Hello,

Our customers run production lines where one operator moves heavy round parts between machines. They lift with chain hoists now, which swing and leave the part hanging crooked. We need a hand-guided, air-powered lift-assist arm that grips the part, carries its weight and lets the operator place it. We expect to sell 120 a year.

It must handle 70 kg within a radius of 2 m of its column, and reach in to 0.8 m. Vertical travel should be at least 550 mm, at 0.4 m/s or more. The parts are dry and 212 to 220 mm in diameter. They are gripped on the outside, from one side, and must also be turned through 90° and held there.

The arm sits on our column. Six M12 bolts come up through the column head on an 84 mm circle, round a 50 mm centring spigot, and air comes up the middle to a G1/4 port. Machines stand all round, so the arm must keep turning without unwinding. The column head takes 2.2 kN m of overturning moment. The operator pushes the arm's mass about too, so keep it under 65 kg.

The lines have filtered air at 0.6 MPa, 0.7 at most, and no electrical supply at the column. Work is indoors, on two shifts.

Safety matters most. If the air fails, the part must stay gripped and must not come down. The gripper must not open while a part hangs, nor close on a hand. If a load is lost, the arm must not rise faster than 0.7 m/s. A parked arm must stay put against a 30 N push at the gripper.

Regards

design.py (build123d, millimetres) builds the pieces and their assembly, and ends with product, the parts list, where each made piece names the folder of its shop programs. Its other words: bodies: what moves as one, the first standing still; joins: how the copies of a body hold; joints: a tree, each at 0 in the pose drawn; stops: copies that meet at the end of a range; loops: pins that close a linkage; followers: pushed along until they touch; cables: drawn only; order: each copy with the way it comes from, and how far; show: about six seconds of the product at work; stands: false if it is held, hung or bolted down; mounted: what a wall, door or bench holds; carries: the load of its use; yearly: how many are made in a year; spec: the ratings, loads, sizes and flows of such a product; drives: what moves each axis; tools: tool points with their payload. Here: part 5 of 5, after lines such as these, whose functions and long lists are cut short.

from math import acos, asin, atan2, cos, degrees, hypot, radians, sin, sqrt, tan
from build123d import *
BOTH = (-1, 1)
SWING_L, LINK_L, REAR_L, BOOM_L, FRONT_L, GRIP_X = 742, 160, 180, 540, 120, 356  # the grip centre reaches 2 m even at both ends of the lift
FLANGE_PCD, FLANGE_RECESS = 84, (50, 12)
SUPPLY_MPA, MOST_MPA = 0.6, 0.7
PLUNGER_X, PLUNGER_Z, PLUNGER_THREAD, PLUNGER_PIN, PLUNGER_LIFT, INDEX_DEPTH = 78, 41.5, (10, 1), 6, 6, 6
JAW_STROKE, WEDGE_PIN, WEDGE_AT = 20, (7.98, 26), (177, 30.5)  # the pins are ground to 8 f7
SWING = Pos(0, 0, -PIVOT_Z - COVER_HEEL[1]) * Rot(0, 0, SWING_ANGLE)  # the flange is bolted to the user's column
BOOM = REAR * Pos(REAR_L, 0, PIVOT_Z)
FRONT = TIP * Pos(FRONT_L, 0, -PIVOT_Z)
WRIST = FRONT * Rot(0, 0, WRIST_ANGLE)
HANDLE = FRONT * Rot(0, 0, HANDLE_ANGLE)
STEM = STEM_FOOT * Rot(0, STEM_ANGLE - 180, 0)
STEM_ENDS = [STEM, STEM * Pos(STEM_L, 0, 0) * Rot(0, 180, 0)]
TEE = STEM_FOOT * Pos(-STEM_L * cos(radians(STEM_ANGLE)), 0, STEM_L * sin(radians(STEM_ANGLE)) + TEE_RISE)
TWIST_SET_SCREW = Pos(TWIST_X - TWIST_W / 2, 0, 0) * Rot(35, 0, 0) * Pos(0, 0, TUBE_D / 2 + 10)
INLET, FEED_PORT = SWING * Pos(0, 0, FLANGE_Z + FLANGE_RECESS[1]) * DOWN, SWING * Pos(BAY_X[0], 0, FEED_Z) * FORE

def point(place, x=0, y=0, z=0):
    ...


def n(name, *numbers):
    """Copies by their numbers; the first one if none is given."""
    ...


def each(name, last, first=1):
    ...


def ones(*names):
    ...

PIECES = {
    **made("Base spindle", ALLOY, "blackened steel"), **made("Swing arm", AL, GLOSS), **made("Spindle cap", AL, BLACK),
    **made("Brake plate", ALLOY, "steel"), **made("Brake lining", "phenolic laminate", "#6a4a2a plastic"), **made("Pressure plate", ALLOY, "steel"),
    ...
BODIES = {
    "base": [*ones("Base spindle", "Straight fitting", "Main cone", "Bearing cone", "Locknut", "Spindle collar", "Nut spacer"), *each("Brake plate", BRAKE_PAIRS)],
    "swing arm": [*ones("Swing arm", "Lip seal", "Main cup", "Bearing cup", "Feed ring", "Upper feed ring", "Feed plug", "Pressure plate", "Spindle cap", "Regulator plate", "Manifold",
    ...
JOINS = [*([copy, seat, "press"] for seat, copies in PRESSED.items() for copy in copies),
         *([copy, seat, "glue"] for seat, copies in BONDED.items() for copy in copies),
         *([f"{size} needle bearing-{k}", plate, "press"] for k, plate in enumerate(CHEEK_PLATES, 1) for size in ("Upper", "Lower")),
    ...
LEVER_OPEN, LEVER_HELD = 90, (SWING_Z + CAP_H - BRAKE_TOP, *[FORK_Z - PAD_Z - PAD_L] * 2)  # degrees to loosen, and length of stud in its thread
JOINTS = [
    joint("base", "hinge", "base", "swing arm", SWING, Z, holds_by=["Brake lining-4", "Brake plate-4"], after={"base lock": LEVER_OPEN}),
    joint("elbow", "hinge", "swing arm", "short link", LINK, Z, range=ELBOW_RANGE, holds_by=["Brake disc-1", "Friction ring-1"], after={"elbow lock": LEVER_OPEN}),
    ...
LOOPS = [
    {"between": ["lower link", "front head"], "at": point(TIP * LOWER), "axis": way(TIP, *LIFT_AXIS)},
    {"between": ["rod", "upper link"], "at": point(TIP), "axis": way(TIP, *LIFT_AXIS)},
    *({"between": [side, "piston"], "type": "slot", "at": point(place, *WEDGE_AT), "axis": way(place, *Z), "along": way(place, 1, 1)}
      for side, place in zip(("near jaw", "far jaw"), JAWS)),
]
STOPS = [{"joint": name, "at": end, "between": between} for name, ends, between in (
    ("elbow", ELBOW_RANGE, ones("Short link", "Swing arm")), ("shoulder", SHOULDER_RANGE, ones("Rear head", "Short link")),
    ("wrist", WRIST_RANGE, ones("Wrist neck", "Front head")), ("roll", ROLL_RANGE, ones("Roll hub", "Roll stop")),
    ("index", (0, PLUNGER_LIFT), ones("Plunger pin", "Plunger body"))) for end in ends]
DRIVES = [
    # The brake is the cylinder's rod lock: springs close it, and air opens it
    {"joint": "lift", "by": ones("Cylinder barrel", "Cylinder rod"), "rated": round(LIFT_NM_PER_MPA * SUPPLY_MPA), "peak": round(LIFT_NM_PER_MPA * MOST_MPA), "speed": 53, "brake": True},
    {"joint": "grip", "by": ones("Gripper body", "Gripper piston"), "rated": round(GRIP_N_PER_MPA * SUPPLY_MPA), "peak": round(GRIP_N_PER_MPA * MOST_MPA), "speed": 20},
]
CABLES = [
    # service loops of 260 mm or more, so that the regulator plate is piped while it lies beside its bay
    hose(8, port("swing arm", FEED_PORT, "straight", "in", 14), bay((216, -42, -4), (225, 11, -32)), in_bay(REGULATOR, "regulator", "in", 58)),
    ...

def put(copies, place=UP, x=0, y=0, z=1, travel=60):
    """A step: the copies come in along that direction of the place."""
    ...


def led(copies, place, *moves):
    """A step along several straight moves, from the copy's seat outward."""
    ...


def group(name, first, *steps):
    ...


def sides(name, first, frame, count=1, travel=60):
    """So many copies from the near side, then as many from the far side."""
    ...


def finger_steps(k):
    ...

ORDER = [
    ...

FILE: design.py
    group("regulators", ones("Regulator plate"), put([*ones("Main regulator", "Manifold"), *each("Balance regulator", 2)], z=-1), put(each("Top screw", 10, 7)),
          put([*ones("Regulator ring"), *each("Balance nut", 2)]), put(each("Balance knob", 2)), led(ones("Blanking plug"), SWING, (-8, 0, 0), (0, 50, 0))),
    put(["@regulators"], travel=80), put(each("Top screw", 6)), put(ones("Chamber cover"), z=-1), put(each("Chamber screw", 4), z=-1),
    # wrist
    group("neck", ones("Wrist neck"), put(ones("Roll stop"), WRIST, 1, 0, 0), put(ones("Roll cone"), WRIST, 1, 0, 0),
          *(put([copy], z=s) for k, s in enumerate(BOTH) for copy in (f"Upper needle bearing-{5 + k}", f"Wrist washer-{1 + k}")),
          put(ones("Wrist disc")), put(each("Disc screw", 2))),
    put(["@neck"], FRONT, 1, 0, 0, 110), put(ones("Wrist pin"), z=-1, travel=150), put(ones("Cross pin"), FRONT, 0, 1, 0, 90),
    *(put(ones(name)) for name in ("Wrist pad", "Wrist spring", "Nose plug", "Handle base")), put(ones("Stud screw"), HANDLE, 1, 0, 0),
    group("plunger", ones("Plunger body", "Plunger pin"), put(ones("Plunger nut"), z=-1)),
    group("hub", ones("Roll hub"), put(ones("Roll cup"), WRIST, -1, 0, 0), put(["Roll cup-2", *each("Body dowel", 2)], WRIST, 1, 0, 0)),
    put(["@hub"], WRIST, 1, 0, 0), put(["Roll cone-2"], WRIST, 1, 0, 0), put(["Locknut-2"], WRIST, 1, 0, 0), put(["@plunger"]),
    # gripper
    group("wedge", ones("Crosshead"), put(each("Wedge bush", 2)), led(n("Jaw slide", 1), WRIST, (0, -60, 0)), led(n("Jaw slide", 2), WRIST, (0, 60, 0)),
          put(each("Wedge pin", 2)), put(n("Wedge roller", 1, 2), z=-1), put(n("Wedge roller", 3, 4)), put(each("Finger dowel", 2), WRIST, 1, 0, 0)),
    group("piston", ones("Gripper piston"), put(["Oval ring-2"], WRIST, 1, 0, 0), put(ones("Piston rod"), WRIST, 1, 0, 0)),
    group("lid", ones("Gripper lid"), put(ones("Oval ring"), WRIST, 1, 0, 0)),
    group("gripper", ones("Gripper body"), put(ones("Rod ring"), WRIST, -1, 0, 0, 80), put(each("Way liner", 4), WRIST, 0, 1, 0, 180),
          put(["@wedge"], WRIST, 0, 1, 0, 210), put(["@piston"], WRIST, -1, 0, 0, 80),
          put(ones("Rod screw"), WRIST, 1, 0, 0, 100), put(["@lid"], WRIST, -1, 0, 0), put(ones("Stop plate"), WRIST, 1, 0, 0),
          put(each("Stop plate screw", 4), WRIST, 1, 0, 0), *(put(ones(name), WRIST, 1, 0, 0) for name in ("Stop shim", "Work stop", "Stop screw")),
          put(ones("Grip check", "Elbow fitting"))),
    put(["@gripper"], WRIST, 1, 0, 0), put(each("Body bolt", 4), WRIST, 1, 0, 0, 130), *finger_steps(1), *finger_steps(2),
    # handle and lower cover
    group("stem", ones("Stem"), *(step for k, end in enumerate(STEM_ENDS, 1) for step in (put(n("Cable tie", k), end, -1, 0, 0), put(n("Stem end", k), end, -1, 0, 0))),
          put(each("Stem bolt", 2), HANDLE, 0, -1, 0), put(each("Stem nut", 2), HANDLE, 0, 1, 0)),
    put(["@stem"], STEM, 1, 0, 0), put(n("Lock pin", 1, 2), HANDLE, 0, 1, 0), put(ones("Clevis screw"), HANDLE, 0, -1, 0),
    group("tee", ones("Handle tee"), put(ones("Handle bar"), TEE, -1, 0, 0), put(ones("Bar set screw"), z=-1), put(ones("Twist valve", "Twist grip"), TEE, -1, 0, 0, 180),
          put(ones("Valve set screw"), TEE * TWIST_SET_SCREW)),
    put(["@tee"]), put(n("Lock pin", 3, 4), HANDLE, 0, 1, 0), put(ones("Tee screw"), HANDLE, 0, -1, 0),
    {"put": [*each("Bundle tie", 2), *each("Hose tie", 2)], "in_place": "tied"},
    put(ones("Lower cover"), z=-1, travel=90), *sides("Seam screw", 1, BOOM, 7),
]

LOCKS_OPEN = {f"{name} lock": LEVER_OPEN for name in ("base", "elbow", "shoulder")}
SHOW = [
    {"move": LOCKS_OPEN, "seconds": 0.4},
    {"move": {"lift": -28, "shoulder": -35, "wrist": -10}, "seconds": 1.3},
    {"move": {"grip": JAW_STROKE}, "seconds": 1},
    {"move": {"lift": 32, "twist": 20}, "seconds": 1.4},
    {"move": {"base": 35, "elbow": 45, "shoulder": -100, "wrist": 100, "twist": 0, "index": PLUNGER_LIFT}, "seconds": 1.4},
    {"move": {"roll": 90, "lift": 0}, "seconds": 1},
    {"move": {"index": 0, "grip": 0}, "seconds": 1},
]

PAYLOAD_KG = 70
product = {
    "name": "Pneumatic lift-assist manipulator arm", "yearly": 120,
    "pieces": PIECES, "bodies": BODIES, "joins": JOINS, "joints": JOINTS, "loops": LOOPS, "stops": STOPS, "drives": DRIVES,
    "followers": [{"joint": "end valve", "between": ones("End plunger", "Damper yoke"), "toward": -1}],
    "tools": [{"on": "Gripper body-1", "at": point(WRIST, GRIP_X), "payload_kg": PAYLOAD_KG}],  # for dry round work of 212 to 220 mm
    "carries": [{"on": each("Finger", 2), "newtons": round(9.81 * PAYLOAD_KG)}],
    "cables": CABLES, "order": ORDER, "show": SHOW, "stands": False, "mounted": ones("Base spindle"),
    "spec": {"grams": 57400,  # as drawn: 53.8 kg for the arm and 3.6 kg for its base spindle and bearings
             "mates": [["Base spindle-1", f"PCD {FLANGE_PCD}"], ["Base spindle-1", "G1/4"]],
             "flows": [{"of": "air", "bar": 10 * SUPPLY_MPA, "in": point(INLET, z=10), "out": point(FEED_PORT, z=10), "bore": 5}],
             "work": [{"drive": "grip", "by": "fluid", "out": "near jaw", "travel": JAW_STROKE, "newtons": 1400, "rated": DRIVES[1]["rated"]}]},
}
